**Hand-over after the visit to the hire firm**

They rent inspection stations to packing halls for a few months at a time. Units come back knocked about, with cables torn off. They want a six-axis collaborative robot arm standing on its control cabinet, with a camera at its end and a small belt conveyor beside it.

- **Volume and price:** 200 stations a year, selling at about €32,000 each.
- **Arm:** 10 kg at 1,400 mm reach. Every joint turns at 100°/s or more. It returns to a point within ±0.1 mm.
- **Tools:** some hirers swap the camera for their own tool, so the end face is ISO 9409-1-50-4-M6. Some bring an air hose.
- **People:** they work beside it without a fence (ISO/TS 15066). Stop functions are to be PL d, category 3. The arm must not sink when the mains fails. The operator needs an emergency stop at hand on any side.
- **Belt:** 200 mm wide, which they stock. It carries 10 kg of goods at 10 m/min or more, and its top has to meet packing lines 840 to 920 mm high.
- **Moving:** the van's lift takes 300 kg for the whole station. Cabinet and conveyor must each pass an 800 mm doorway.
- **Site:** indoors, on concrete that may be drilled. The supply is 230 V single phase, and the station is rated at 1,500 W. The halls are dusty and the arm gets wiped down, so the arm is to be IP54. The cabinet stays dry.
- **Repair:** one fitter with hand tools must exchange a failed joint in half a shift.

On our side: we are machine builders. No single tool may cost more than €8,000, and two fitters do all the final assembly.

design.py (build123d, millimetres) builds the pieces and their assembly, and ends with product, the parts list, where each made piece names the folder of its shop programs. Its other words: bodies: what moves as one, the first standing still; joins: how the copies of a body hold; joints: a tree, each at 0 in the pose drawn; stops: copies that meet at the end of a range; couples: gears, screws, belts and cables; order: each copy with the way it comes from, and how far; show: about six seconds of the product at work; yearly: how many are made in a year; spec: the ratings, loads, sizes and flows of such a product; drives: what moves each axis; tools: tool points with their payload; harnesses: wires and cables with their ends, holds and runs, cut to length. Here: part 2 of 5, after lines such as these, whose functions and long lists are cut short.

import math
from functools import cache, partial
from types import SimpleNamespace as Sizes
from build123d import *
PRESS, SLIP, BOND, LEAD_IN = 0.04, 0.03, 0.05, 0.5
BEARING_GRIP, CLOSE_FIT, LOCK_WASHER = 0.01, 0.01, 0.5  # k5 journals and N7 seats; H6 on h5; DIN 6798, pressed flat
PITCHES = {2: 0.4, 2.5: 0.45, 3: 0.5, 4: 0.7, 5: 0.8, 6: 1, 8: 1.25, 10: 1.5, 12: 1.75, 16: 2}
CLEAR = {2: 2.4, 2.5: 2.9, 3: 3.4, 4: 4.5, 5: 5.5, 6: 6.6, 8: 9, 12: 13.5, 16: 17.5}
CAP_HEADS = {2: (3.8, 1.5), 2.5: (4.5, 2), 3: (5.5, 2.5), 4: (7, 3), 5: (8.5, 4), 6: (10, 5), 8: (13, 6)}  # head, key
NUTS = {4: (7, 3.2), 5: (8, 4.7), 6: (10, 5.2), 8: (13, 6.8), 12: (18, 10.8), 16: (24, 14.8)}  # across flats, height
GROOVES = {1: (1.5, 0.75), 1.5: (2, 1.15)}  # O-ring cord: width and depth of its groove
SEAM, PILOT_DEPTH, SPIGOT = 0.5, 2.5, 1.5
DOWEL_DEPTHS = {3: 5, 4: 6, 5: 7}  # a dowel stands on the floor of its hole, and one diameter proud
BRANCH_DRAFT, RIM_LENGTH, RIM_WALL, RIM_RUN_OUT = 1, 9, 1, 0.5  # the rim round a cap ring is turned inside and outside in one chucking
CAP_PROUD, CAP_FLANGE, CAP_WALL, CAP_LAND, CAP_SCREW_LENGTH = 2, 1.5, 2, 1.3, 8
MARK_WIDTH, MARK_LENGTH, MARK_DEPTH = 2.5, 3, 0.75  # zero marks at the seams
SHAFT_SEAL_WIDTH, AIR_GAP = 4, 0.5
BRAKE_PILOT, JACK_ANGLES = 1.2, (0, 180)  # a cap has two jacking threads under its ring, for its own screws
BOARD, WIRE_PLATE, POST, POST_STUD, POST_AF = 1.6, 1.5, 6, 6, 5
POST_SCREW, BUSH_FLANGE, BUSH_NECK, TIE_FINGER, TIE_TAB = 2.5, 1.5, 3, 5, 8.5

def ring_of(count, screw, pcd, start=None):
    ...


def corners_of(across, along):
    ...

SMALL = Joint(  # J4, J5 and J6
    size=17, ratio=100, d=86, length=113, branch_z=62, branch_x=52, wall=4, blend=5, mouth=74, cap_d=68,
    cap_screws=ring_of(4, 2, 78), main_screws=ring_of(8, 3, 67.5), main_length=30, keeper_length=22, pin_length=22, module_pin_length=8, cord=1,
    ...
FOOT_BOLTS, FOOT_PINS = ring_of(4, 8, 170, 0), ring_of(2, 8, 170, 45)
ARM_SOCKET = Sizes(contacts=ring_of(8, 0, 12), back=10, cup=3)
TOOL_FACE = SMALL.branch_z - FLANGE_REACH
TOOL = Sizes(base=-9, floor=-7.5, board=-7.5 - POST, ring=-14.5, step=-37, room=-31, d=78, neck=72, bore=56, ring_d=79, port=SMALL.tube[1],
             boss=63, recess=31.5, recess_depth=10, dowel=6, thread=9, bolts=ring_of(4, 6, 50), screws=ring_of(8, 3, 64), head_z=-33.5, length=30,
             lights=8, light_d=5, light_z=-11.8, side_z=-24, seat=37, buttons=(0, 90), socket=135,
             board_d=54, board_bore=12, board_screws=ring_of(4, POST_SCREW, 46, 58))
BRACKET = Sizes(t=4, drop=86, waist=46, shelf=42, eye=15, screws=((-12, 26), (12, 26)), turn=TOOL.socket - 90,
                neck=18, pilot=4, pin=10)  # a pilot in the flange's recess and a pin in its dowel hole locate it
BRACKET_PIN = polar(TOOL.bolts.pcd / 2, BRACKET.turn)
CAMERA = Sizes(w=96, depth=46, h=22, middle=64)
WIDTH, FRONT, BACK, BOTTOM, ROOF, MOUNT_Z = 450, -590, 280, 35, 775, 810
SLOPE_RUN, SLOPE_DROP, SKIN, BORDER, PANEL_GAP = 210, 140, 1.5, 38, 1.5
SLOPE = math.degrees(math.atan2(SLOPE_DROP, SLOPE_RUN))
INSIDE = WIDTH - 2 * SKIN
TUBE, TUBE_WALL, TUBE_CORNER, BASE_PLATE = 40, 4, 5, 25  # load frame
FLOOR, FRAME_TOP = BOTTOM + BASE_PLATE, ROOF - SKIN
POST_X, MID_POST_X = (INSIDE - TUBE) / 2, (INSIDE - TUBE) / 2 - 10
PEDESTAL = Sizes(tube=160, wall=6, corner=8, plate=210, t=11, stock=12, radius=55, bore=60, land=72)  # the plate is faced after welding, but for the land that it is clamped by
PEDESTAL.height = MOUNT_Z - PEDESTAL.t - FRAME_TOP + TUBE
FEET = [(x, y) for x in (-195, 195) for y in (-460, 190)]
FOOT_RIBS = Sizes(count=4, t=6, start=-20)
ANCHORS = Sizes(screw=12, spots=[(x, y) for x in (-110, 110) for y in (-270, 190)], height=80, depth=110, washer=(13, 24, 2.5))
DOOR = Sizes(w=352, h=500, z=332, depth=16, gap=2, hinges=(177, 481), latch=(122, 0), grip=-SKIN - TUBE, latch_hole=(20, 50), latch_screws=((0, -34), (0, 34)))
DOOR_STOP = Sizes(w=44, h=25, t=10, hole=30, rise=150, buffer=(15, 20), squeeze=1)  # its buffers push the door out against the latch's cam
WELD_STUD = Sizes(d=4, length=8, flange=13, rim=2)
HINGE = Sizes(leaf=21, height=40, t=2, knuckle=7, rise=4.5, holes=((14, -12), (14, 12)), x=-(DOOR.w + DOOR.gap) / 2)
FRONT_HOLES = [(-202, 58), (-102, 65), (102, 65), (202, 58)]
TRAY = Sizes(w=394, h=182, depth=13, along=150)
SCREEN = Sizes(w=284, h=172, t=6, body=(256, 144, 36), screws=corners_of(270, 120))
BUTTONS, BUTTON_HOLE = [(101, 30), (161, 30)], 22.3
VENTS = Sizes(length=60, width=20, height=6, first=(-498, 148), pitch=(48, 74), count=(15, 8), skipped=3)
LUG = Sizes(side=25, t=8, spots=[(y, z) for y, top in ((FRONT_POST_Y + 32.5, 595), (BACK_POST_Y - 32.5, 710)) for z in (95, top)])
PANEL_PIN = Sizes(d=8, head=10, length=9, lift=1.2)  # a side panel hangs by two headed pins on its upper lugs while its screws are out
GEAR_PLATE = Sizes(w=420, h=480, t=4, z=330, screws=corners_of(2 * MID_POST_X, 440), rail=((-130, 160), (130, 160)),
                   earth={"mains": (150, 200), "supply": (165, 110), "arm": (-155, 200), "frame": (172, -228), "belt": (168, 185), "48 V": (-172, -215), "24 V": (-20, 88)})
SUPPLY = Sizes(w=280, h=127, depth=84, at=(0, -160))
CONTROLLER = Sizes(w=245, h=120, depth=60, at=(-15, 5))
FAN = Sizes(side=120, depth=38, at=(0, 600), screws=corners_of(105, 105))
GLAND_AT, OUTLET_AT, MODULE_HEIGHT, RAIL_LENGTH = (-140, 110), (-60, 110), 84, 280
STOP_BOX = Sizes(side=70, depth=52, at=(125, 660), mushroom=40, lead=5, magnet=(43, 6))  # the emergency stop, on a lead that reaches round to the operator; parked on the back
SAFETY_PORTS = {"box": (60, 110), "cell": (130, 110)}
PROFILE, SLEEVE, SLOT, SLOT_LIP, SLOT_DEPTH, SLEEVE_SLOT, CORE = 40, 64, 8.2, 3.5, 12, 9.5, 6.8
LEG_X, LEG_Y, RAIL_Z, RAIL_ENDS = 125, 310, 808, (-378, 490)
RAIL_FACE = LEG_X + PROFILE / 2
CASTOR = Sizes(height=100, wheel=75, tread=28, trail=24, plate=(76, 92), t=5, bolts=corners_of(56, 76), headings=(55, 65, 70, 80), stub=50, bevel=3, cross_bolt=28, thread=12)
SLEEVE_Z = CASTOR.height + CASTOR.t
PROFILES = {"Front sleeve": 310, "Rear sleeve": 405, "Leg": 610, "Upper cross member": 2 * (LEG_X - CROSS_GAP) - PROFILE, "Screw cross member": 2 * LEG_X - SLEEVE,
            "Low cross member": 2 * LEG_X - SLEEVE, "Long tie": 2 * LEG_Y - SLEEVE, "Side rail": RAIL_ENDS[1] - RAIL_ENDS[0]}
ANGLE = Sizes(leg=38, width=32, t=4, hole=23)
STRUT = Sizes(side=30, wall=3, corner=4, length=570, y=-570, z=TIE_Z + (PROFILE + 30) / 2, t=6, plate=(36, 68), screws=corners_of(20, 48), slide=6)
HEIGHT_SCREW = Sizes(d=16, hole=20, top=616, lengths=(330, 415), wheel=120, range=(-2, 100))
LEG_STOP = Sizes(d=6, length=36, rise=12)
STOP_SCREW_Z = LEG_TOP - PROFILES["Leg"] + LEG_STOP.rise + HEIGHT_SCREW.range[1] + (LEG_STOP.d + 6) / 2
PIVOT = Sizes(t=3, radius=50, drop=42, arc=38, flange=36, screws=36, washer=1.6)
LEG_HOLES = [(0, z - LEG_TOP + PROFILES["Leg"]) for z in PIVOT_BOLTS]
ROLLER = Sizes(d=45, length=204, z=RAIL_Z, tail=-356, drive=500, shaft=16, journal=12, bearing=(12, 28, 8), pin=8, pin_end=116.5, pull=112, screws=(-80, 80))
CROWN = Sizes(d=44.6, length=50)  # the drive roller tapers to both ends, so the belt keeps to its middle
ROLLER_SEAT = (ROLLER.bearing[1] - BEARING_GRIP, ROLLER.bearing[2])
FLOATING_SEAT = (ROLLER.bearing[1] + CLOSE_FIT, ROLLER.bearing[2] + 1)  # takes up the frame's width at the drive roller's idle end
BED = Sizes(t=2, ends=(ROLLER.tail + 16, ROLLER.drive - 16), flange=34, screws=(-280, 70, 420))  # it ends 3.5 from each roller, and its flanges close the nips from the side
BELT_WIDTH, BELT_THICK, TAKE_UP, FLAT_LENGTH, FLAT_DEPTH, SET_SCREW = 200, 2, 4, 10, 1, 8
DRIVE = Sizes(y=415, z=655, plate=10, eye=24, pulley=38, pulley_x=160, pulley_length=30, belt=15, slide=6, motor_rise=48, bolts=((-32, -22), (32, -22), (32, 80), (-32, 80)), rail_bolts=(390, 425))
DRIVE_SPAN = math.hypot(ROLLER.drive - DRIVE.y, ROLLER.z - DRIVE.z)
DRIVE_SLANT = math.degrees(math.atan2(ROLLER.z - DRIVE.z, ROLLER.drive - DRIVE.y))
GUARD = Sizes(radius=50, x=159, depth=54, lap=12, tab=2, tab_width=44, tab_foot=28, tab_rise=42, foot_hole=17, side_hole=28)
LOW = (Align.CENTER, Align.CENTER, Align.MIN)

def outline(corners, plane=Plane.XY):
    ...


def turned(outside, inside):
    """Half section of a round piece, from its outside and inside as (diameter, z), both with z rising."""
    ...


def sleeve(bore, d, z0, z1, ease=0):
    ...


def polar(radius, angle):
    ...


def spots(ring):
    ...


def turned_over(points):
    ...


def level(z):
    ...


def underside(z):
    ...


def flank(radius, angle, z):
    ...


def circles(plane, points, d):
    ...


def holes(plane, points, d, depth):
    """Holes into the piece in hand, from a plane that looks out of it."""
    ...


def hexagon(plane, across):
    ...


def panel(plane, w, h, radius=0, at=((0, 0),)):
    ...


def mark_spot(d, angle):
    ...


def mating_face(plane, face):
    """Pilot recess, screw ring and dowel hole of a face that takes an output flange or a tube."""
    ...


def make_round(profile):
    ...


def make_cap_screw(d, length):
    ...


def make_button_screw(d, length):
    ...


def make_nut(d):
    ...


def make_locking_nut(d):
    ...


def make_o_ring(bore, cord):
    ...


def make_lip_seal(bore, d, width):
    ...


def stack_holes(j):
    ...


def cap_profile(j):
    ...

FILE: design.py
def jack_spots(j):
    return [polar(j.cap_screws.pcd / 2, angle) for angle in JACK_ANGLES]


def make_cap(j):
    with BuildPart() as cap:
        revolve(turned(*cap_profile(j)), Axis.Z)
        holes(level(j.cap_floor + CAP_FLANGE), spots(j.cap_screws), CLEAR[j.cap_screws.screw], CAP_FLANGE)
        holes(level(j.cap_floor + CAP_FLANGE), jack_spots(j), j.cap_screws.screw, CAP_FLANGE)
    return cap.part


def cap_ring_profile(j):
    low, rim = j.cap_floor + CAP_FLANGE, j.d - 2 * RIM_WALL - 0.3
    return [(rim, low, 0.3), (rim, j.length, 0.7)], [(j.cap_d + 0.4, low, LEAD_IN), (j.cap_d + 0.4, j.length, 0.3)]


def make_cap_ring(j):
    screw = j.cap_screws.screw
    with BuildPart() as ring:
        revolve(turned(*cap_ring_profile(j)), Axis.Z)
        with Locations(level(j.length)), Locations(*spots(j.cap_screws)):
            CounterBoreHole(CLEAR[screw] / 2, CAP_HEADS[screw][0] / 2 + 0.15, screw + 0.2)
    return ring.part


# ======== Arm: bought units of a joint ========
def raceway(j, play):
    middle, v = j.plate + j.roller[2] / 2, j.roller[2] / 8
    d = j.flange_d + 0.5 + play
    return [(d, j.plate), (d, middle - v), (d + 2 * v, middle), (d, middle + v), (d, j.roller_top)]


def make_roller_inner(j):
    with BuildPart() as ring:
        revolve(turned(raceway(j, 0), [(j.roller[0], j.plate, LEAD_IN), (j.roller[0], j.roller_top)]), Axis.Z)
        holes(level(j.roller_top), spots(j.face.screws), CLEAR[j.face.screws.screw], j.roller[2])
    return ring.part


def make_roller_outer(j):
    d, pilot, step = j.roller[1] - 2 * SLIP, j.cartridge - 2 * CLOSE_FIT, j.roller_top - SPIGOT - 0.2
    with BuildPart() as ring:
        revolve(turned([(d, j.plate), (d, step, LEAD_IN), (pilot, step), (pilot, j.roller_top, 0.3)], raceway(j, 0.1)), Axis.Z)
        holes(level(j.roller_top), stack_holes(j), j.main_screws.screw, 10)
        holes(level(j.roller_top), [j.stack_pin], j.main_screws.screw, DOWEL_DEPTHS[j.main_screws.screw])
    return ring.part


def make_flexspline(j):
    boss = j.boss_screws.pcd + 2.2 * j.boss_screws.screw
    with BuildPart() as cup:
        revolve(turned([(j.cup[0], j.hub_top, 0.4), (j.cup[0], j.cup_end)],
                       [(j.cup_pilot, j.hub_top, 0.4), (j.cup_pilot, j.hub_top + j.boss), (boss, j.hub_top + j.boss), (boss, j.hub_top + 0.7),
                        (j.cup[0] - 1.4, j.hub_top + 0.7), (j.cup[0] - 1.4, j.cup_end)]), Axis.Z)
        holes(level(j.hub_top + j.boss), spots(j.boss_screws), CLEAR[j.boss_screws.screw], j.boss)
    return cup.part


def make_circular_spline(j):
    pilot, teeth, low = j.spline_pilot - SLIP, j.cup[0] + 0.3, j.spacer_top
    with BuildPart() as ring:
        revolve(turned([(pilot, low - PILOT_DEPTH, LEAD_IN), (pilot, low), (j.cartridge, low, LEAD_IN), (j.cartridge, j.spline_top)],
                       [(teeth, low - PILOT_DEPTH, 0.3), (teeth, j.case_front - 0.2), (j.spline_pilot, j.case_front - 0.2), (j.spline_pilot, j.spline_top, LEAD_IN)]), Axis.Z)
        holes(level(j.spline_top), stack_holes(j), CLEAR[j.main_screws.screw], j.spline_top - low)
        holes(level(j.spline_top), [j.stack_pin], j.main_screws.screw + SLIP, j.spline_top - low)
    return ring.part


def make_wave_generator(j):
    return make_round(sleeve(j.nose, j.cup[0] - 1.7, j.nose_z, j.cup_end, 0.2))


def make_stator(j):
    d, length, stack = j.stator
    bore, coils, top = j.rotor[1] + 2 * AIR_GAP, j.rotor[1] + 3.5, j.stack_z + stack
    return make_round(([(d - 4, j.stator_z, 1), (d - 4, j.stack_z), (d, j.stack_z, 0.3), (d, top), (d - 4, top), (d - 4, j.stator_z + length, 1)],
                       [(coils, j.stator_z, 1), (coils, j.stack_z), (bore, j.stack_z), (bore, top), (coils, top), (coils, j.stator_z + length, 1)]))


def make_rotor(j):
    return make_round(sleeve(*j.rotor, j.stack_z, j.stack_z + j.stator[2], 0.3))


def make_brake(j):
    bore, room, z = j.brake_bore, j.board.posts.pcd - 6, j.shield_top
    with BuildPart() as brake:
        revolve(turned([(j.case_d, z), (j.case_d, j.brake_top, 0.3)], [(j.brake_pilot, z, 0.3), (j.brake_pilot, z + 1.8), (room, z + 1.8), (room, z + 4.2), (bore, z + 4.2), (bore, j.brake_top)]), Axis.Z)
        holes(level(j.brake_top), spots(j.case_screws), j.case_screws.screw + 0.2, j.brake)
        holes(level(j.brake_top), spots(j.board.posts), POST_SCREW, POST_STUD + 1)
    return brake.part


def make_brake_disc(j):
    hub, disc, z = j.ball[0] + 5, j.board.posts.pcd - 8, j.shield_top
    return make_round(([(hub, z + 0.5), (hub, z + 2), (disc, z + 2), (disc, z + 4), (hub, z + 4), (hub, j.brake_top - 3.5)], [(j.ball[0] - 1, z + 0.5, 0.2), (j.ball[0] - 1, j.brake_top - 3.5)]))


def make_motor_encoder_ring(j):
    z, hub, bore, rim = j.brake_top, j.ball[0] + 3, j.ball[0] - 2, max(j.output_ring + 2, j.ball[0] + 2)
    return make_round(([(hub, z - 3), (hub, z + 0.7), (rim + 9, z + 0.7), (rim + 9, z + 5)], [(bore, z - 3, 0.2), (bore, z + 2), (rim, z + 2), (rim, z + 5)]))


def make_output_encoder_ring(j):
    z, bore = j.brake_top, j.tube[0] + BOND
    return make_round(([(j.output_ring, z + 2.4), (j.output_ring, z + 5)], [(bore, z + 2.4), (bore, z + 4.5), (j.tube[1] + 0.8, z + 4.5), (j.tube[1] + 0.8, z + 5)]))


def make_encoder_reader(j):
    with BuildPart() as reader:
        revolve(turned(*sleeve(j.tube[1] + 3, j.board.posts.pcd + 6, 0, BOARD)), Axis.Z)
        holes(level(BOARD), spots(j.board.posts), POST_SCREW + 0.2, BOARD)
        extrude(panel(Plane.XY, 4, 4, at=[(0, j.output_ring / 2 - 2), (0, -max(j.output_ring, j.ball[0]) / 2 - 3)]), -0.6)  # a sensor over each ring
    return reader.part


def make_cable_bush(j):
    neck = j.tube[1] + 0.2
    return make_round(([(neck - 3, -BUSH_NECK), (neck, -WIRE_PLATE - 0.5), (neck, 0), (neck + 4, 0), (neck + 4, BUSH_FLANGE, 0.5)],
                       [(j.bundle, -BUSH_NECK, 0.5), (j.bundle, BUSH_FLANGE, 0.8)]))


# ======== Arm: tool end ========
def tool_base_profile():
    t = TOOL
    return ([(SMALL.d, t.base, 2), (SMALL.d, 0, 0.3)],
            [(t.neck, t.base, 0.3), (t.neck, t.floor), (t.port, t.floor, LEAD_IN), (t.port, -PILOT_DEPTH), (SMALL.face.pilot, -PILOT_DEPTH), (SMALL.face.pilot, 0, LEAD_IN)])


def make_tool_base():
    with BuildPart() as base:
        revolve(turned(*tool_base_profile()), Axis.Z)
        mating_face(Plane.XY, SMALL.face)
        holes(Plane.XY, spots(TOOL.screws), TOOL.screws.screw, -TOOL.floor)
        holes(Plane.XY, turned_over(spots(TOOL.board_screws)), POST_SCREW, -TOOL.floor)
        holes(Plane.XY, [mark_spot(SMALL.d, 0)], MARK_WIDTH, MARK_LENGTH)
    return base.part


def light_ring_profile():
    return sleeve(TOOL.neck + 0.2, TOOL.ring_d, TOOL.ring + 0.05, TOOL.base - 0.05, LEAD_IN)


def make_light_ring():
    return make_round(light_ring_profile())


def tool_flange_profile():
    t = TOOL
    return ([(t.boss - 0.02, TOOL_FACE, LEAD_IN), (t.boss - 0.02, t.step), (t.d, t.step, 1), (t.d, t.ring, 0.3), (t.neck - SLIP, t.ring), (t.neck - SLIP, t.floor, LEAD_IN)],
            [(t.recess, TOOL_FACE, LEAD_IN), (t.recess, TOOL_FACE + t.recess_depth), (0, TOOL_FACE + t.recess_depth), (0, t.room), (t.bore, t.room), (t.bore, t.floor, 0.3)])


def side_ports():
    """Angle, thread, pitch and seat of the two buttons and the socket."""
    return [(a, 12, 0.75, 14.5) for a in TOOL.buttons] + [(TOOL.socket, 10, 0.75, 13)]


def make_tool_flange():
    t, face = TOOL, underside(TOOL_FACE)
    with BuildPart() as flange:
        revolve(turned(*tool_flange_profile()), Axis.Z)
        holes(face, spots(t.bolts), t.bolts.screw, t.thread + 1.5)
        holes(face, [polar(t.bolts.pcd / 2, 0)], t.dowel, t.thread)
        holes(face, spots(t.screws), CLEAR[t.screws.screw], -TOOL_FACE)
        holes(face, spots(t.screws), 6, t.head_z - TOOL_FACE)
        for k in range(t.lights):
            holes(flank(t.neck / 2, k * 360 / t.lights, t.light_z), [(0, 0)], t.light_d, 10)
        for angle, thread, _, seat in side_ports():
            holes(flank(t.d / 2, angle, t.side_z), [(0, 0)], seat, t.d / 2 - t.seat)
            holes(flank(t.d / 2, angle, t.side_z), [(0, 0)], thread, 14)
    return flange.part


def make_tool_board():
    with BuildPart() as pcb:
        revolve(turned(*sleeve(TOOL.board_bore, TOOL.board_d, 0, BOARD)), Axis.Z)
        holes(level(BOARD), spots(TOOL.board_screws), POST_SCREW + 0.2, BOARD)
    return pcb.part


def make_teach_button():
    return make_round(([(12, -10), (12, 0), (14, 0), (14, 1.5, 0.5), (10, 1.5), (10, 0.6), (8.5, 0.6), (8.5, 1.7, 0.4)], [(0, -10), (0, 1.7)]))


def make_tool_socket():
    return make_round(([(10, -10), (10, 0), (12, 0), (12, 1.5, 0.4)], [(0, -10), (0, -6), (8, -6), (8, 1.5)]))


def socket_contacts():
    return dict(enumerate(spots(ARM_SOCKET.contacts) + [(0, 0)], 1))


def make_base_socket():
    back, contacts = ARM_SOCKET.back, socket_contacts().values()
    with BuildPart() as socket:  # M23 panel socket: its face down, its M20 neck up through the plate, a solder cup behind each pin
        revolve(turned([(23, -18, 0.5), (23, -4), (20, -4), (20, back, 0.5)], [(19, -18), (19, -6), (0, -6), (0, back)]), Axis.Z)
        extrude(hexagon(Plane.XY, 25), -4)
        extrude(circles(level(-6), contacts, 2), -11)
        extrude(circles(level(back), contacts, 2.8), ARM_SOCKET.cup)
        extrude(panel(level(-6), 2, 2, at=[(9.2, 0)]), -11)  # key
    return socket.part


def make_lock_nut(d, across, height):
    with BuildPart() as nut:
        extrude(hexagon(Plane.XY, across), height)
        holes(level(height), [(0, 0)], d, height)
    return nut.part


def make_camera_bracket():
    """Lies on the flange at z = 0 and hangs toward -y; its shelf stands out along z."""
    b, radius = BRACKET, TOOL.boss / 2
    with BuildPart() as bracket:
        extrude(outline([(radius, 0), (-b.drop, 0, -2 * b.t), (-b.drop, b.shelf), (b.t - b.drop, b.shelf), (b.t - b.drop, b.t, -b.t), (radius, b.t)], Plane.YZ), radius, both=True)
        with BuildSketch():
            Circle(radius)
            Polygon(polar(radius, 187), (-b.waist / 2, 10 - b.drop), (-b.waist / 2, -b.drop), (b.waist / 2, -b.drop), (b.waist / 2, 10 - b.drop), polar(radius, -7), align=None)
        extrude(amount=b.shelf, mode=Mode.INTERSECT)
        holes(level(b.t), [(0, 0)], b.neck, b.t)
        holes(level(b.t), [BRACKET_PIN], TOOL.dowel, b.t)
        holes(level(b.t), spots(ring_of(4, 6, TOOL.bolts.pcd, 0)), CLEAR[6], b.t)
        holes(Plane.XZ.offset(b.drop), b.screws, CLEAR[4], b.t)
    return bracket.part


def bracket_pilot_profile():
    b, pilot = BRACKET, TOOL.recess - 2 * CLOSE_FIT
    return [(pilot, -b.pilot, LEAD_IN), (pilot, 0), (b.neck + PRESS, 0), (b.neck + PRESS, b.t, 0.3)], [(b.eye, -b.pilot, 0.3), (b.eye, b.t, 0.3)]


def make_bracket_pilot():
    return make_round(bracket_pilot_profile())


def make_camera():
    """Hangs under z = 0 and looks down; its front is toward -y."""
    c = CAMERA
    with BuildPart() as camera:
        extrude(outline([(x, y, 6) for x, y in corners_of(c.w, c.depth)]), c.h, dir=(0, 0, -1))
        extrude(panel(Plane.XY, c.w - c.middle, c.depth, at=[(side * c.w / 2, 0) for side in (1, -1)]), -2, mode=Mode.SUBTRACT)  # its ends are stepped down
        extrude(panel(level(-c.h), c.middle, c.depth - 4, 4), -2)
        extrude(circles(level(-c.h - 2), [(-22, 0), (-9, 0), (9, 0), (22, 0)], 10), -4)
        with BuildSketch(Plane.XZ.offset(c.depth / 2)):
            with Locations((-22, -c.h / 2)):
                SlotOverall(32, 11)
        extrude(amount=-1, mode=Mode.SUBTRACT)
        extrude(circles(Plane.XZ.offset(c.depth / 2), [(x, -c.h / 2) for x in (-30, -22, -14)], 4), -1)
        with BuildSketch(Plane.XZ.offset(c.depth / 2)), Locations((20, -15)):  # flap over the service port
            Circle(5)
            SlotOverall(22, 5, align=(Align.MIN, Align.CENTER))
        extrude(amount=1)
        holes(Plane.XY, [(x, 0) for x, _ in BRACKET.screws], 4, 8)
    return camera.part


# ======== Cabinet ========
def strut_screws():
    """On the cabinet's side, as (y, z)."""
    return shifted(STRUT.screws, (STRUT.y, STRUT.z))


def tube_holes(name):
    """Tapped holes in a frame tube's face toward -y, as (thread, [(x, z)])."""
    return {"Hinge post": (4, [(HINGE.x - x + POST_X, z + dz - FLOOR) for z in DOOR.hinges for x, dz in HINGE.holes]),
            "Middle post": (4, [(0, GEAR_PLATE.z + z - FLOOR) for _, z in GEAR_PLATE.screws[1:3]])}.get(name)


def make_square_tube(side, wall, corner, length, threads=None, left=None):
    with BuildPart() as tube:
        with BuildSketch():
            RectangleRounded(side, side, corner)
            RectangleRounded(side - 2 * wall, side - 2 * wall, corner - wall, mode=Mode.SUBTRACT)
        extrude(amount=length)
        if threads:
            holes(Plane.XZ.offset(side / 2), threads[1], threads[0], wall + 1)
        if left:  # the same thread in the face toward -x, as (z, y)
            holes(flank(side / 2, 180, 0), left, threads[0], wall + 1)
    return tube.part


def make_plate(corners, t, *drilled):
    """A flat plate on z = 0, with holes as (diameter, points)."""
    with BuildPart() as plate:
        extrude(outline(corners), t, dir=(0, 0, 1))
        for d, points in drilled:
            holes(level(t), points, d, t)
    return plate.part


def oblong(w, h, radius=0, at=(0, 0)):
    return [(at[0] + x, at[1] + y, -radius) for x, y in corners_of(w, h)]


def shifted(points, by):
    return [(x + by[0], y + by[1]) for x, y in points]


def make_base_plate():
    return make_plate(oblong(INSIDE, BACK - FRONT - 2 * SKIN, 4, (0, (FRONT + BACK) / 2)), BASE_PLATE, (16, FEET), (CLEAR[ANCHORS.screw], ANCHORS.spots))


def pedestal_pins():
    return turned_over(spots(FOOT_PINS))


def make_pedestal_blank():
    p = PEDESTAL
    return make_plate(oblong(p.plate, p.plate, p.radius), p.stock, (p.bore, [(0, 0)]))


def make_pedestal_plate():
    p = PEDESTAL
    with BuildPart() as plate:
        add(make_pedestal_blank())
        revolve(turned(*sleeve(p.land, 2 * p.plate, p.t, p.stock)), Axis.Z, mode=Mode.SUBTRACT)
        holes(level(p.t), spots(FOOT_BOLTS), FOOT_BOLTS.screw, p.t)
        holes(level(p.t), pedestal_pins(), FOOT_PINS.screw, p.t)
    return plate.part


CONSOLE = Plane((0, FRONT, ROOF - SLOPE_DROP), x_dir=(1, 0, 0), z_dir=(0, *polar(1, 90 + SLOPE)))
FRONT_FACE = Plane.XZ.offset(-FRONT)


def side_outline(inset, radius, bottom=None):
    """The cabinet seen from the side, as (y, z), so far inside its skin."""
    low = BOTTOM + inset + 5 * bool(inset) if bottom is None else bottom
    brow, knee = (inset * math.tan(math.radians(a / 2)) for a in (90 - SLOPE, SLOPE))
    return [(FRONT + inset, low), (FRONT + inset, ROOF - SLOPE_DROP - brow, -radius), (FRONT + SLOPE_RUN + knee, ROOF - inset, -radius), (BACK - inset, ROOF - inset), (BACK - inset, low)]


def hinge_holes(side):
    return [(HINGE.x + side * x, z + dz) for z in DOOR.hinges for x, dz in HINGE.holes]


def make_hood():
    with BuildPart() as hood:
        extrude(outline(side_outline(0, 2 * SKIN)[:4] + [(BACK, FRAME_TOP)] + side_outline(SKIN, SKIN, BOTTOM)[2::-1], Plane.YZ), INSIDE / 2, both=True)
        for window in (panel(FRONT_FACE, DOOR.w + 2 * DOOR.gap, DOOR.h + 2 * DOOR.gap, 2, [(0, DOOR.z)]), panel(CONSOLE, TRAY.w + 0.2, TRAY.h + 0.2, 3, [(0, TRAY.along)]),
                       panel(level(ROOF), PEDESTAL.tube + 1, PEDESTAL.tube + 1, PEDESTAL.corner)):
            extrude(window, -SKIN, mode=Mode.SUBTRACT)
        holes(CONSOLE, BUTTONS, BUTTON_HOLE, SKIN)
        holes(FRONT_FACE, FRONT_HOLES, 5, SKIN)
        holes(FRONT_FACE, hinge_holes(-1), CLEAR[4], SKIN)
    return hood.part


def make_side_frame():
    with BuildPart() as frame:
        extrude(outline(side_outline(0, 2 * SKIN)), SKIN, dir=(0, 0, 1))
        extrude(outline(side_outline(BORDER, 3)), SKIN, dir=(0, 0, 1), mode=Mode.SUBTRACT)
        holes(level(SKIN), strut_screws(), CLEAR[4], SKIN)  # on the right they end blind on the latch post
    return frame.part


def vent_spots(hand):
    v = VENTS
    return [(hand * (v.first[0] + column * v.pitch[0]), v.first[1] + row * v.pitch[1]) for row in range(v.count[1]) for column in range(v.skipped * (row == v.count[1] - 1), v.count[0])]


def side_panel_outline(hand):
    return [(hand * y, z) for y, z, *_ in side_outline(BORDER + PANEL_GAP, 0)]


def make_side_panel(hand):
    """Seen from inside; hand is 1 on the left and -1 on the right. Its vents are lanced bridges."""
    v, mitre = VENTS, SKIN * math.tan(math.radians(22.5)) / 2
    crown = [(-v.length / 2 - mitre, SKIN), (v.height - v.length / 2 - mitre, v.height + SKIN), (v.length / 2 - v.height + mitre, v.height + SKIN), (v.length / 2 + mitre, SKIN)]
    under = [(v.length / 2 - mitre, 0), (v.length / 2 - v.height - mitre, v.height), (v.height - v.length / 2 + mitre, v.height), (mitre - v.length / 2, 0)]
    with BuildPart() as bridge:
        extrude(outline([(crown[0][0], 0)] + crown + [(crown[-1][0], 0)] + under, Plane.YZ), v.width / 2, both=True)
    with BuildPart() as sheet:
        add(make_plate(side_panel_outline(hand), SKIN, (CLEAR[5], [(hand * y, z) for y, z in LUG.spots])))
        with Locations(*vent_spots(hand)):
            Box(v.width, v.length + 2 * mitre, 4 * SKIN, mode=Mode.SUBTRACT)
            add(bridge.part)
    return sheet.part


def make_panel_lug():
    return make_plate(oblong(LUG.side, LUG.side), LUG.t, (5, [(0, 0)]))


def make_panel_pin():
    p = PANEL_PIN
    return make_round(([(p.d, 0), (p.d, p.length), (p.head, p.length), (p.head, p.length + 2, 1)], [(0, 0), (0, p.length + 2)]))


def make_door_stop():
    s = DOOR_STOP
    return make_plate(oblong(s.w, s.h, at=(-s.w / 2, 0)), s.t, (4, [(-s.hole, 0)]))


def make_door_buffer():
    (d, height), stud = DOOR_STOP.buffer, DOOR_STOP.t
    return make_round(([(4, -stud, 0.4), (4, 0), (d, 0), (d, height, -1)], [(0, -stud), (0, height)]))


def make_back_sheet():
    with BuildPart() as sheet:
        add(make_plate(oblong(INSIDE, FRAME_TOP - BOTTOM, at=(0, (FRAME_TOP + BOTTOM) / 2)), SKIN, (CLEAR[4], shifted(FAN.screws, FAN.at)), (16.2, [GLAND_AT, OUTLET_AT, *SAFETY_PORTS.values()])))
        with BuildSketch():
            for rise in range(-45, 46, 10):
                with Locations((FAN.at[0], FAN.at[1] + rise)):
                    SlotOverall(2 * round(math.sqrt(55**2 - rise**2)), 6)
        extrude(amount=SKIN, mode=Mode.SUBTRACT)
    return sheet.part


def channel(w, depth, t):
    return [(-w / 2, depth), (-w / 2, 0, -2 * t), (w / 2, 0, -2 * t), (w / 2, depth), (w / 2 - t, depth), (w / 2 - t, t, -t), (t - w / 2, t, -t), (t - w / 2, depth)]


def angle_section(foot, rise, t):
    return [(foot, 0), (foot, t), (t, t, -t), (t, rise), (0, rise), (0, 0, -2 * t)]


def make_pan(w, h, depth, window, window_at, screws):
    with BuildPart() as pan:
        extrude(outline(channel(w, depth, SKIN), Plane.XZ), h / 2 - 2.5 * SKIN, both=True)
        extrude(outline(channel(h, depth, SKIN), Plane.YZ), w / 2 - 2.5 * SKIN, both=True)
        extrude(panel(Plane.XY, *window, 1, [window_at]), SKIN, mode=Mode.SUBTRACT)
        holes(level(SKIN), screws, CLEAR[4], SKIN)
    return pan.part


def make_console_tray():
    return make_pan(TRAY.w, TRAY.h, TRAY.depth, (SCREEN.body[0] + 1, SCREEN.body[1] + 1), (0, 0), SCREEN.screws)


def make_door():
    return make_pan(DOOR.w, DOOR.h, DOOR.depth, DOOR.latch_hole, DOOR.latch, shifted(DOOR.latch_screws, DOOR.latch) + [(x, DOOR.z - z) for x, z in hinge_holes(1)])


def ears(unit):
    return corners_of(unit.w + 16, unit.h - 30)


def gear_plate_threads():
    return shifted(ears(SUPPLY), SUPPLY.at) + shifted(ears(CONTROLLER), CONTROLLER.at) + [*GEAR_PLATE.rail, *GEAR_PLATE.earth.values()]


def make_mounting_plate():
    g = GEAR_PLATE
    return make_plate(oblong(g.w, g.h, 5), g.t, (CLEAR[4], g.screws), (4, gear_plate_threads()))


def make_hinge_leaf(side):
    """On z = 0, its pin along y. The frame's leaf (-1) has the outer knuckles and the pin."""
    h = HINGE
    along = lambda y: Plane((0, y, h.rise), x_dir=(1, 0, 0), z_dir=(0, 1, 0))
    with BuildPart() as leaf:
        extrude(panel(Plane.XY, h.leaf - 5, h.height, 1.5, [(side * (h.leaf + 5) / 2, 0)]), h.t)
        for y0, y1 in ((-9.9, 9.9),) if side > 0 else ((-h.height / 2, -10), (10, h.height / 2)):
            extrude(circles(along(y0), [(0, 0)], h.knuckle), y1 - y0)
            extrude(panel(Plane.XY, 7, y1 - y0, at=[(side * 3.5, (y0 + y1) / 2)]), h.t)
        extrude(circles(along(-15), [(0, 0)], 3.1 if side > 0 else 3), 30, mode=Mode.SUBTRACT if side > 0 else Mode.ADD)
        holes(level(h.t), [(side * x, y) for x, y in h.holes], CLEAR[4], h.t)
    return leaf.part


def make_latch_body():
    with BuildPart() as body:
        extrude(panel(Plane.XY, 27, 82, 2), 5.5)
        extrude(panel(Plane.XY, DOOR.latch_hole[0] - 0.4, DOOR.latch_hole[1] - 0.4, 2), -20)
        with BuildSketch(level(5.5)):
            with Locations((0, 10)):
                RectangleRounded(18, 40, 7)
                RectangleRounded(16, 38, 6, mode=Mode.SUBTRACT)
        extrude(amount=-1, mode=Mode.SUBTRACT)
        holes(underside(0), DOOR.latch_screws, 4, 5)
        holes(level(5.5), [(0, -17)], 15.2, 3)
        holes(level(5.5), [(0, -17)], 8.1, 26)
    return body.part

def make_latch_spindle():
    with BuildPart() as spindle:
        revolve(turned([(13, DOOR.grip), (13, -20.1), (8, -20.1), (8, 2.6), (15, 2.6), (15, 6, 0.5)], [(0, DOOR.grip), (0, 6)]), Axis.Z)
        extrude(panel(level(DOOR.grip), 6, 6), -2.8)
        holes(underside(DOOR.grip - 3), [(0, 0)], 4, 10)
        extrude(panel(level(6), 9, 2), -3, mode=Mode.SUBTRACT)
    return spindle.part


def make_latch_cam():
    with BuildPart() as cam:
        extrude(panel(level(DOOR.grip), 88, 18, 6, [(35, 0)]), -3)
        extrude(panel(level(DOOR.grip), 6.1, 6.1), -3, mode=Mode.SUBTRACT)
    return cam.part


def make_levelling_foot():
    with BuildPart() as foot:
        revolve(turned([(94, 9), (94, 15, 1), (60, 18), (16, 20), (16, 75, 1)], [(0, 9), (0, 75)]), Axis.Z)
        extrude(hexagon(level(18), 24), 14)
        for k in range(FOOT_RIBS.count):
            rib = Plane.XZ.rotated((0, 0, FOOT_RIBS.start + k * 360 / FOOT_RIBS.count))
            extrude(outline([(9, 14), (43, 14), (43, 17), (16, 31, -4), (9, 31)], rib), FOOT_RIBS.t / 2, both=True)
    return foot.part


def make_screen():
    with BuildPart() as screen:
        extrude(panel(Plane.XY, SCREEN.w, SCREEN.h, 9), SCREEN.t)
        extrude(panel(Plane.XY, *SCREEN.body[:2], 3), -SCREEN.body[2])
        holes(underside(0), SCREEN.screws, 4, 5.2)
    return screen.part


def make_button_body():
    return make_round(([(19, -42), (19, -14), (22, -14), (22, 0), (30, 0), (30, 5), (28, 10, 0.5)], [(0, -42), (0, 6), (23, 6), (23, 10)]))


def make_cased_unit(unit):
    with BuildPart() as case:
        extrude(panel(Plane.XY, unit.w, unit.h, 2), unit.depth)
        extrude(panel(Plane.XY, unit.w + 30, unit.h - 14, 3), 2)
        holes(level(2), ears(unit), CLEAR[4], 2)
        extrude(panel(level(unit.depth), 4, unit.h - 50, at=[(x, 0) for x in range(-60, 61, 12)]), -1, mode=Mode.SUBTRACT)
    return case.part


def make_din_rail():  # EN 60715, 35 x 7.5
    half = [(13.5, 0), (13.5, 6.5), (17.5, 6.5), (17.5, 7.5), (12.5, 7.5), (12.5, 1)]
    with BuildPart() as rail:
        extrude(outline(half + [(-y, z) for y, z in half[::-1]], Plane.YZ), RAIL_LENGTH / 2, both=True)
        holes(level(1), [(x, 0) for x, _ in GEAR_PLATE.rail], CLEAR[4], 1)
    return rail.part


def make_rail_module(width, depth):
    half = [(17.55, 7.5), (17.55, 6.45), (16.9, 6.45), (16.9, 4), (MODULE_HEIGHT / 2, 4), (MODULE_HEIGHT / 2, depth - 18), (22, depth - 18), (22, depth)]
    with BuildPart() as module:
        extrude(outline(half + [(-y, z) for y, z in half[::-1]], Plane.YZ), width / 2, both=True)
    return module.part


def make_fan():
    with BuildPart() as fan:
        extrude(panel(Plane.XY, FAN.side, FAN.side, 6), FAN.depth)
        holes(level(FAN.depth), [(0, 0)], FAN.side - 5, FAN.depth)
        holes(level(FAN.depth), FAN.screws, CLEAR[4], FAN.depth)
        Cylinder(24, FAN.depth - 4, align=LOW)
        with PolarLocations(40, 7), Locations(Location((0, 0, FAN.depth / 2), (40, 0, 0))):
            Box(37, 22, 1.5)
    return fan.part


def make_tie_mount():
    with BuildPart() as mount:
        extrude(panel(Plane.XY, 20, 20, 2), 1.5)
        extrude(panel(Plane.XY, 10, 6), 5)
        extrude(panel(level(1.5), 6, 6), 2, mode=Mode.SUBTRACT)
    return mount.part


def make_panel_socket():  # M12 socket to IEC 61076-2-101, or -111 for power
    with BuildPart() as outlet:
        revolve(turned([(16, -10, 0.5), (16, 4), (15, 4), (15, 14, 0.5)], [(0, -10), (0, 13), (8.2, 13), (8.2, 4), (12, 4), (12, 14)]), Axis.Z)
        extrude(hexagon(Plane.XY, 19), 4)
    return outlet.part


def make_bridging_plug():  # M12 plug to IEC 61076-2-101; z = 0 at the socket's mouth
    return make_round(([(12, -9, 0.5), (12, 0), (15, 0), (15, 14, 0.5), (13, 14), (13, 30, -3)], [(8.4, -9), (8.4, 0), (0, 0), (0, 30)]))


def make_stop_box():
    """Its back on z = 0, its lead toward -y."""
    s = STOP_BOX
    with BuildPart() as box:
        extrude(panel(Plane.XY, s.side, s.side, 6), s.depth)
        fillet(box.edges().group_by(Axis.Z)[-1], 3)
        extrude(circles(level(s.depth), [(0, 0)], 30), 8)
        extrude(circles(Plane.XZ.offset(s.side / 2), [(0, s.depth / 2)], 15), 18)
    return box.part


def make_stop_mushroom():
    z, d = STOP_BOX.depth + 8, STOP_BOX.mushroom
    return make_round(([(22, z), (22, z + 10), (d, z + 12), (d, z + 24, -7)], [(0, z), (0, z + 24)]))


def make_floor_anchor():
    return make_round(([(ANCHORS.screw, 0), (ANCHORS.screw, ANCHORS.height, 1)], [(0, 0), (0, ANCHORS.height)]))


def make_gland():
    with BuildPart() as gland:
        revolve(turned([(16, -8), (16, 3.5), (15.2, 3.5), (15.2, 5.5), (21.2, 5.5), (21.2, 19), (15.2, 25)], [(8, -8), (8, 25)]), Axis.Z)
        extrude(hexagon(Plane.XY, 19), 3.5)
        holes(level(3.5), [(0, 0)], 8, 3.5)
    return gland.part


# ======== Conveyor ========
def slotted(side):
    """Outline and voids of the slotted profile: the 40 square, or the sleeve that it slides in."""
    edge, lip = side / 2, side / 2 - SLOT_LIP
    half = [(SLOT / 2, edge), (SLOT / 2, lip), (10, lip)] + ([(10, lip - 3), (4.5, edge - SLOT_DEPTH)] if side == PROFILE else [(10, edge - SLEEVE_SLOT)])
    face = [(edge - 1.5, edge)] + half + [(-x, y) for x, y in half[::-1]] + [(1.5 - edge, edge)]
    void = shifted(corners_of(5.5, 5.5), (15, 15)) if side == PROFILE else [(30, 30), (12, 30), (12, 22.5), (22.5, 22.5), (22.5, 12), (30, 12)]
    quarters = lambda points: [[[(x, y), (-y, x), (-x, -y), (y, -x)][k] for x, y in points] for k in range(4)]
    core = [polar(CORE / 2, a) for a in range(0, 360, 15)] if side == PROFILE else corners_of(PROFILE + 0.5, PROFILE + 0.5)
    return sum(quarters(face), []), quarters(void) + [core]


def make_profile(name):
    side, length = SLEEVE if "sleeve" in name else PROFILE, PROFILES[name]
    edge, voids = slotted(side)
    with BuildPart() as bar:
        with BuildSketch():
            Polygon(*edge, align=None)
            for void in voids if side == SLEEVE else voids[:-1]:
                Polygon(*void, align=None, mode=Mode.SUBTRACT)
            Circle(CORE / 2, mode=Mode.SUBTRACT)
        extrude(amount=length)
        if side == SLEEVE:
            holes(Plane.XZ.offset(side / 2), [(0, CASTOR.cross_bolt)], CLEAR[6], side / 2)
            holes(flank(side / 2, 90, STOP_SCREW_Z - SLEEVE_Z), [(0, 0)], CLEAR[6], side / 2)
        elif name in ("Upper cross member", "Screw cross member"):
            holes(Plane.XZ.offset(side / 2), [(0, length / 2)], HEIGHT_SCREW.hole, side)
        elif name == "Leg":
            holes(Plane.YZ.offset(side / 2), LEG_HOLES, CLEAR[6], side)
            holes(Plane.XZ.offset(side / 2), [(0, LEG_STOP.rise)], LEG_STOP.d, side)
        elif name == "Side rail":
            holes(underside(0), [(0, 0)], 8, 20)
    return bar.part


def make_corner_bracket():
    """In the corner of the faces z = 0 and x = 0."""
    a = ANGLE
    with BuildPart() as bracket:
        extrude(outline([(0, 0), (a.leg, 0), (a.leg, a.t + 1), (a.t + 1, a.leg), (0, a.leg)], Plane.XZ), a.width / 2, both=True)
        extrude(panel(level(a.t), a.leg, a.width - 6, at=[(a.t + a.leg / 2, 0)]), a.leg, mode=Mode.SUBTRACT)
        holes(level(a.t), [(a.hole, 0)], CLEAR[6], a.t)
        holes(Plane.YZ.offset(a.t), [(0, a.hole)], CLEAR[6], a.t)
    return bracket.part


def make_slot_nut():
    """Under the lips of a slot that runs along x in the face z = 0."""
    half = [(3.9, -1.5), (3.9, -SLOT_LIP), (8, -SLOT_LIP), (8, -SLOT_LIP - 3), (6.5, -SLOT_LIP - 4.5)]
    with BuildPart() as block:
        extrude(outline(half + [(-y, z) for y, z in half[::-1]], Plane.YZ), 8, both=True)
        holes(Plane.XY, [(0, 0)], 6, 9)
    return block.part


def make_sleeve_cap():
    with BuildPart() as cap:
        extrude(panel(Plane.XY, SLEEVE + 6, SLEEVE + 6, 4), 7)
        extrude(panel(Plane.XY, PROFILE + 0.3, PROFILE + 0.3), 7, mode=Mode.SUBTRACT)
        extrude(panel(Plane.XY, 7.56, 7.56, at=corners_of(52.5, 52.5)), -10)
    return cap.part


def make_castor_plate():
    return make_plate(oblong(*CASTOR.plate, 8), CASTOR.t, (CLEAR[6], CASTOR.bolts))


def make_castor_stub():
    with BuildPart() as stub:
        Box(PROFILE, PROFILE, CASTOR.stub, align=LOW)
        chamfer(stub.edges().group_by(Axis.Z)[0], CASTOR.bevel)  # takes the weld, which is dressed flush
        holes(Plane.XZ.offset(PROFILE / 2), [(0, CASTOR.cross_bolt)], 6, CASTOR.thread + 2)
    return stub.part


def make_castor_head():
    with BuildPart() as head:
        extrude(panel(level(CASTOR.height), *CASTOR.plate, 8), -4)
        revolve(turned([(52, CASTOR.height - 10), (58, CASTOR.height - 7), (52, CASTOR.height - 4)], [(0, CASTOR.height - 10), (0, CASTOR.height - 4)]), Axis.Z)
        holes(level(CASTOR.height), CASTOR.bolts, CLEAR[6], 4)
    return head.part


def make_castor_fork():
    c, top, axle = CASTOR, CASTOR.height - 10, (CASTOR.trail, CASTOR.wheel / 2)
    with BuildPart() as fork:
        extrude(outline([(-26, top - 4), (-24, top - 18), (c.trail - 9, axle[1] - 10, -8), (c.trail + 13, axle[1] - 10, -8), (c.trail + 16, top - 22), (c.trail + 34, top - 16), (c.trail + 34, top - 4)], Plane.XZ), c.tread / 2 + 6, both=True)
        extrude(panel(level(top - 7), 200, c.tread + 6), -top, mode=Mode.SUBTRACT)
        revolve(turned([(64, top - 12), (64, top, -4)], [(0, top - 12), (0, top)]), Axis.Z)
        extrude(outline([(56, top - 4), (56, top - 7), (70, top - 9), (82, top - 22), (84, top - 20), (72, top - 6)], Plane.XZ), 14, both=True)  # brake pedal
        extrude(circles(Plane.XZ, [axle], 8), c.tread / 2 + 6, both=True)
        for side in (1, -1):
            extrude(hexagon(Plane((axle[0], side * (c.tread / 2 + 6), axle[1]), z_dir=(0, side, 0)), 13), 5)
            extrude(circles(Plane.XZ.offset(side * (c.tread / 2 + 6)), [(32, top - 14), (50, top - 11)], 7), side * 1.5)
    return fork.part


def make_castor_wheel():
    half, d = CASTOR.tread / 2, CASTOR.wheel
    side = [(20, half + 2.5), (20, half - 4), (d - 30, half - 4), (d - 29, half + 0.5), (d - 23, half + 0.5), (d - 23, half), (d, half, -8)]
    with BuildPart() as wheel:
        revolve(turned([(a, -z, *r) for a, z, *r in side] + side[::-1], [(8.1, -half - 2.5), (8.1, half + 2.5)]), Axis.Z)
        with BuildSketch():  # ribs of the hub
            with PolarLocations(17, 6):
                Rectangle(16, 2.5)
        extrude(amount=half - 1, both=True)
    return wheel.part


def make_handwheel():
    radius = HEIGHT_SCREW.wheel / 2 - 7
    with BuildPart() as wheel:
        revolve(turned([(36, 0, 1), (36, 4, 1), (23, 4), (23, 17), (30, 17), (32, 26), (42, 32), (42, 38, 2)], [(0, 0), (0, 38)]), Axis.Z)
        extrude(hexagon(level(4), NUTS[HEIGHT_SCREW.d][0]), 13)  # its hub ends in a flange nut
        holes(level(38), [(0, 0)], HEIGHT_SCREW.d, 38)
        with Locations((0, 0, 50)):
            Torus(radius, 7)
        for angle in (30, 150, 270):
            extrude(outline([(16, 28), (radius, 46), (radius, 53), (16, 36)], Plane.XZ.rotated((0, 0, angle))), 7, both=True)
    return wheel.part


def make_pivot_plate():
    """Its outer face on z = 0, the pivot at the origin; its flange lies under the rail at y = drop."""
    p = PIVOT
    with BuildPart() as plate:
        extrude(outline([(p.drop - y, z, *r) for y, z, *r in angle_section(p.drop, p.flange, p.t)], Plane.YZ), p.radius, both=True)
        extrude(outline([(p.radius, 1), (-p.radius, 1), (-p.radius, -p.radius, -p.radius), (p.radius, -p.radius, -p.radius)]), p.t, dir=(0, 0, 1))
        with BuildSketch():
            SlotArc(CenterArc((0, 0), p.arc, 195, 150, mode=Mode.PRIVATE), 7)
            Circle(CLEAR[6] / 2)
        extrude(amount=p.t, mode=Mode.SUBTRACT)
        holes(Plane.XZ.offset(p.t - p.drop), [(side * p.screws, p.t + PROFILE / 2) for side in (1, -1)], CLEAR[6], p.t)
    return plate.part


def make_slider_bed():
    """Top face on z = 0, flanges up: it is fitted turned over about y."""
    width = 2 * LEG_X - PROFILE
    with BuildPart() as bed:
        extrude(outline(channel(width, BED.flange, BED.t), Plane.XZ.offset(-BED.ends[0])), BED.ends[1] - BED.ends[0], dir=(0, 1, 0))
        holes(Plane.YZ.offset(width / 2), [(y, ROLLER.d / 2) for y in BED.screws], CLEAR[6], width)
    return bed.part


def make_loop(span, d, thick, width):
    """An endless belt round two wheels, the first at the origin and the second along x."""
    with BuildPart() as belt:
        with BuildSketch(), Locations((span / 2, 0)):
            SlotCenterToCenter(span, d + 2 * thick)
            SlotCenterToCenter(span, d, mode=Mode.SUBTRACT)
        extrude(amount=width / 2, both=True)
    return belt.part


def both_ends(half):
    return [(d, -z, *ease) for d, z, *ease in half] + half[::-1]


def tail_roller_profile():
    end, (seat, width) = ROLLER.length / 2, ROLLER_SEAT
    return both_ends([(ROLLER.d, end, 1)]), both_ends([(seat, end, LEAD_IN), (seat, end - width), (25, end - width)])


def tail_axle_profile():
    r, journal = ROLLER, ROLLER.journal - 0.01
    shoulder, end = r.length / 2 - r.bearing[2], LEG_X - PROFILE / 2 - 0.2
    return both_ends([(r.pin, r.pin_end, LEAD_IN), (r.pin, end), (journal, end, 0.3), (journal, shoulder), (r.shaft, shoulder)]), both_ends([(0, r.pin_end)])


def make_tail_axle():
    with BuildPart() as axle:
        revolve(turned(*tail_axle_profile()), Axis.Z)
        holes(Plane.YZ.offset(ROLLER.pin), [(0, -ROLLER.pull), (0, ROLLER.pull)], 4, 2 * ROLLER.pin)
    return axle.part


def drive_roller_profile():
    end = ROLLER.length / 2
    return both_ends([(CROWN.d, end, LEAD_IN), (ROLLER.d, end - CROWN.length)]), both_ends([(ROLLER.shaft + 0.1, end, LEAD_IN)])


def make_drive_roller():
    with BuildPart() as roller:
        revolve(turned(*drive_roller_profile()), Axis.Z)
        holes(Plane.YZ.offset(ROLLER.d / 2), [(0, z) for z in ROLLER.screws], 6, ROLLER.d / 2)
    return roller.part


def drive_shaft_profile():
    journal, low, high = ROLLER.journal + BEARING_GRIP, -RAIL_FACE - ROLLER.bearing[2], DRIVE.pulley_x + DRIVE.pulley_length
    return ([(journal, low, LEAD_IN), (journal, -RAIL_FACE), (ROLLER.shaft, -RAIL_FACE), (ROLLER.shaft, RAIL_FACE), (journal, RAIL_FACE), (journal, 1 - low),
             (ROLLER.journal - 0.02, 2 - low), (ROLLER.journal - 0.02, high, LEAD_IN)], [(0, low), (0, high)])


def make_flatted_shaft(profile, flats):
    """Flats for set screws face +x, as (diameter, z)."""
    with BuildPart() as shaft:
        revolve(turned(*profile), Axis.Z)
        for d, z in flats:
            extrude(panel(Plane.YZ.offset(d / 2), d, FLAT_LENGTH, at=[(0, z)]), -FLAT_DEPTH, mode=Mode.SUBTRACT)
    return shaft.part


PULLEY_FLAT = (ROLLER.journal, DRIVE.pulley_x + DRIVE.pulley_length - 5)
DRIVE_FLATS = [PULLEY_FLAT] + [(ROLLER.shaft, z) for z in ROLLER.screws]
GUARD_PLANE = Plane((0, (ROLLER.drive + DRIVE.y) / 2, (ROLLER.z + DRIVE.z) / 2), x_dir=(0, *polar(1, DRIVE_SLANT)), z_dir=(1, 0, 0))


def guard_feet():
    return [tuple(GUARD_PLANE.from_local_coords((0, side * (GUARD.radius + GUARD.foot_hole))))[1:] for side in (1, -1)]


def head_plate_outline(motor):
    """As (y, z) from the drive roller's axis."""
    front, top = DRIVE.rail_bolts[0] - 22 - ROLLER.drive, RAIL_Z + PROFILE / 2 - ROLLER.z
    low = DRIVE.z - 38 - ROLLER.z if motor else -top
    return [(front, low, -6), (28, low, 50 if motor else -6), (28, top, -6), (front, top, -6)]


def from_roller(points):
    return shifted(points, (-ROLLER.drive, -ROLLER.z))


def make_head_blank(motor):
    """The gearmotor slides in its slots to tension the toothed belt"""
    d = DRIVE
    with BuildPart() as blank:
        add(make_plate(head_plate_outline(motor), d.plate))
        if motor:
            with BuildSketch():
                for width, points in ((d.eye, [(d.y, d.z)]), (7, shifted(d.bolts, (d.y, d.z)))):
                    with Locations(*from_roller(points)):
                        SlotCenterToCenter(d.slide, width, rotation=DRIVE_SLANT)
            extrude(amount=d.plate, mode=Mode.SUBTRACT)
    return blank.part


def head_seat(motor):
    return ROLLER_SEAT if motor else FLOATING_SEAT


def make_head_plate(motor):
    """Carries a bearing of the drive roller, from its side toward the belt; the right one carries the gearmotor too."""
    d = DRIVE
    with BuildPart() as plate:
        add(make_head_blank(motor))
        holes(level(d.plate), [(0, 0)], d.eye, d.plate)
        holes(level(d.plate), from_roller([(y, RAIL_Z) for y in d.rail_bolts]), CLEAR[6], d.plate)
        holes(underside(0) if motor else level(d.plate), [(0, 0)], *head_seat(motor))
        if motor:
            holes(level(d.plate), from_roller(guard_feet()), 6, d.plate)
    return plate.part


def make_gearmotor():
    """Its face on z = 0, the output on the axis."""
    rise = DRIVE.motor_rise
    with BuildPart() as motor:
        extrude(panel(Plane.XY, 88, rise + 80, 8, [(0, rise / 2 + 4)]), -55)
        revolve(Pos(0, rise) * turned([(90, -172, -10), (90, -125), (86, -125), (86, -55)], [(0, -172), (0, -55)]), Axis((0, rise, 0), (0, 0, 1)))
        holes(Plane.XY, [(0, 0)], ROLLER.journal + 0.1, 20)
        holes(Plane.XY, DRIVE.bolts, 6, 12)
    return motor.part


def make_pulley():
    d, length = DRIVE.pulley, DRIVE.pulley_length
    with BuildPart() as pulley:
        revolve(turned([(d + 6, 0), (d + 6, 1.5), (d, 1.5), (d, 18.5), (d + 6, 18.5), (d + 6, 20), (28, 20), (28, length)], [(ROLLER.journal, 0), (ROLLER.journal, length)]), Axis.Z)
        holes(level(18.5), spots(ring_of(24, 0, d - 1)), 3, 17)
        holes(Plane.YZ.offset(14), [(0, length - 5)], 6, 14)
    return pulley.part


def make_guard_face():
    with BuildPart() as face:
        with BuildSketch():
            SlotCenterToCenter(DRIVE_SPAN, 2 * GUARD.radius)
        extrude(amount=SKIN)
    return face.part


def guard_back_screws():
    """The gearmotor's screws that lie under the guard."""
    seen = [tuple(GUARD_PLANE.to_local_coords(Vector(0, DRIVE.y + y, DRIVE.z + z)))[:2] for y, z in DRIVE.bolts]
    return [spot for spot in seen if abs(spot[1]) < GUARD.radius]


def make_guard_back():
    with BuildPart() as back:
        add(make_guard_face())
        holes(level(SKIN), [(side * DRIVE_SPAN / 2, 0) for side in (1, -1)], ROLLER.journal + DRIVE.slide + 2, SKIN)
        holes(level(SKIN), guard_back_screws(), CLEAR[6], SKIN)
    return back.part


def make_guard_wall():
    """Half of the guard's rim: one straight side and one rolled end."""
    end, outer, inner = DRIVE_SPAN / 2, GUARD.radius, GUARD.radius - SKIN
    with BuildPart() as wall:
        with BuildSketch():
            with BuildLine():
                for r in (outer, inner):
                    Line((GUARD.lap - end, r), (end, r))
                    ThreePointArc((end, r), (end + r, 0), (end, -r))
                    Line((end, -r), (end - GUARD.lap, -r))
                Line((GUARD.lap - end, outer), (GUARD.lap - end, inner))
                Line((end - GUARD.lap, -outer), (end - GUARD.lap, -inner))
            make_face()
        extrude(amount=GUARD.depth, dir=(0, 0, 1))
        holes(Plane.XZ.offset(-inner), [(0, RAIL_FACE + DRIVE.plate + GUARD.side_hole - GUARD.x)], CLEAR[6], SKIN)
    return wall.part


def make_guard_bracket():
    g = GUARD
    with BuildPart() as bracket:
        extrude(outline(angle_section(g.tab_foot, g.tab_rise, g.tab), Plane.YZ), g.tab_width / 2, both=True)
        holes(level(g.tab), [(0, g.foot_hole)], CLEAR[6], g.tab)
        holes(Plane.XZ, [(0, g.side_hole)], CLEAR[6], g.tab)
    return bracket.part


def make_sensor_bracket():
    with BuildPart() as bracket:
        extrude(outline(angle_section(28, 62, BED.t), Plane.YZ), 15, both=True)
        holes(level(BED.t), [(0, 17)], CLEAR[6], BED.t)
        holes(Plane.XZ, shifted(corners_of(18, 38), (0, 35)), CLEAR[3], BED.t)
        extrude(panel(Plane.XZ, 13, 20, 2, [(0, 35)]), -BED.t, mode=Mode.SUBTRACT)
    return bracket.part


def make_strut_plate():
    s = STRUT
    with BuildPart() as plate:
        add(make_plate(oblong(*s.plate), s.t))
        with BuildSketch():
            with Locations(*s.screws):
                SlotCenterToCenter(s.slide, CLEAR[4], rotation=90)
        extrude(amount=s.t, mode=Mode.SUBTRACT)
    return plate.part


def make_strut_tube(runs):
    """Drilled through where it crosses the conveyor's long ties."""
    s = STRUT
    with BuildPart() as tube:
        add(make_square_tube(s.side, s.wall, s.corner, s.length))
        holes(Plane.XZ.offset(s.side / 2), [(0, run) for run in runs], CLEAR[6], s.side)
    return tube.part


def make_take_up_plate():
    return make_plate(oblong(PROFILE + 2, PROFILE + 2, 2), TAKE_UP, (CLEAR[8], [(0, 0)]), (CLEAR[4], [(LEG_X - ROLLER.pull, 0)]))


def make_speed_control():
    """Its back on z = 0, with a strap below for two screws."""
    with BuildPart() as box:
        extrude(panel(Plane.XY, 62, 150, 3), 108)
        extrude(panel(level(108), 66, 154, 3), 4)
        extrude(circles(level(112), [(0, 30)], 26), 14)
        extrude(panel(Plane.XY, 30, 100, 3, [(0, -75)]), 3)
        holes(level(3), [(0, -90), (0, -114)], CLEAR[6], 3)
    return box.part


# ======== Parts list, places and order of assembly ========
PIECES, MAKERS, PLACES, BODIES = {}, {}, {}, {"base": []}
JOINS, JOINTS, STOPS, COUPLES, DRIVES, ORDER = [], [], [], [], [], []
WHITE, ORANGE, CREAM, BLUE = "#e9e6dd paint", "#f4540f paint", "#dedcc8 paint", "#1668c8 paint"
CASTING, BAR = "aluminium A356", "aluminium 6061-T6"
BRIGHT_SCREWS = {(2, 8), (2.5, 8), (3, 8), (3, 30), (6, 10), (8, 30)}  # sizes that show on the arm are plated
UP, DOWN = [0, 0, 1], [0, 0, -1]


def made(name, material, finish, maker, *sizes, **more):
    PIECES[name] = {"folder": name.lower().replace(" ", "_"), "material": material, "finish": finish, **more}
    MAKERS[name] = partial(maker, *sizes)
    return name


def bought(name, what, maker, *sizes, **more):
    PIECES[name] = {"bought": what, **more}
    MAKERS[name] = partial(maker, *sizes)
    return name


def cap_screw(d, length):
    return bought(f"Cap screw M{d}x{length}", f"ISO4762 M{d}x{length}", make_cap_screw, d, length, finish="zinc steel" if (d, length) in BRIGHT_SCREWS else "blackened steel")


def button_screw(d, length):
    return bought(f"Button screw M{d}x{length}", f"ISO7380 M{d}x{length}", make_button_screw, d, length, finish="zinc steel")


def nut(d):
    return bought(f"Nut M{d}", f"ISO4032 M{d}", make_nut, d)


def locking_nut(d):
    return bought(f"Locking nut M{d}", f"ISO10511 M{d}", make_locking_nut, d)


def lock_washer():
    return bought("Serrated lock washer", "serrated lock washer DIN 6798 A 4.3", make_round, sleeve(4.3, 8, 0, LOCK_WASHER), material="spring steel", finish="zinc steel")


def earth_stud(steps, holder, body, place):
    """Welded on before coating, and masked. Gives the stud, and the face that its ring terminal lies on."""
    s = WELD_STUD
    profile = [(s.flange, 0), (s.flange, s.rim), (s.d, s.rim), (s.d, s.rim + s.length, 0.4)], [(0, 0), (0, s.rim + s.length)]
    stud = put(steps, bought("Earth stud", "earthing weld stud M4 x 8 with a 13 flange", make_round, profile, material="steel", finish="copper", threads=tapped(s.d, [(0, 0)], s.rim + s.length, s.length, True)), body, place, travel=15)
    join("weld", stud, holder)
    put(steps, lock_washer(), body, place * Pos(0, 0, s.rim), travel=15)
    put(steps, nut(s.d), body, place * Pos(0, 0, s.rim + LOCK_WASHER), travel=15)
    return stud, place * Pos(0, 0, s.rim)


def earth_screws(steps, places):
    put(steps, lock_washer(), "base", places)
    return put(steps, bought("Earth screw", "ISO7380 M4x8", make_button_screw, 4, 8), "base", [place * Pos(0, 0, LOCK_WASHER) for place in places])


def dowel(d, length):
    return bought(f"Dowel {d}x{length}", f"ISO2338 {d}x{length}", make_round, sleeve(0, d, 0, length, d / 10))


def o_ring(seat, cord):
    bore = round(seat - 2 * GROOVES[cord][1], 1)
    return bought(f"O ring {bore:g}x{cord:g}", f"ORING {bore:g}x{cord:g}", make_o_ring, bore, cord)


def lip_seal(bore, d, width):
    return bought(f"Lip seal {bore}x{d}x{width:g}", f"radial shaft seal {bore} x {d} x {width:g} NBR", make_lip_seal, bore, d, width, material="rubber NBR", finish="black rubber")


def tapped(d, points, z, depth, male=False, pitch=None):
    return [{"male": male, "d": d, "pitch": pitch or PITCHES[d], "from": [x, y, z], "to": [x, y, z - depth]} for x, y in points]


def point(frame, x=0, y=0, z=0):
    return [round(v, 4) for v in (frame * Pos(x, y, z)).position]


def way(frame, x=0, y=0, z=1):
    return [round(v, 7) for v in ((frame * Pos(x, y, z)).position - frame.position).normalized()]


def put(steps, piece, body, places, come=None, travel=40):
    """Places copies of a piece as one step; they come in along their own z unless another way is given."""
    places = places if isinstance(places, list) else [places]
    have = PLACES.setdefault(piece, [])
    names = [f"{piece}-{len(have) + k + 1}" for k in range(len(places))]
    have += places
    BODIES.setdefault(body, []).extend(names)
    steps.append({"put": names, "from": come or way(places[0]), "travel": travel})
    return names[0] if len(names) == 1 else list(names)


def put_with(steps, piece, body, places):
    """The other part of the bought unit that was put last."""
    names = put(steps, piece, body, places)
    more = steps.pop()["put"]
    steps[-1]["put"] += more
    return names


def put_group(steps, name, group, come, travel):
    steps += [{"group": name, "steps": group}, {"put": [f"@{name}"], "from": come, "travel": travel}]
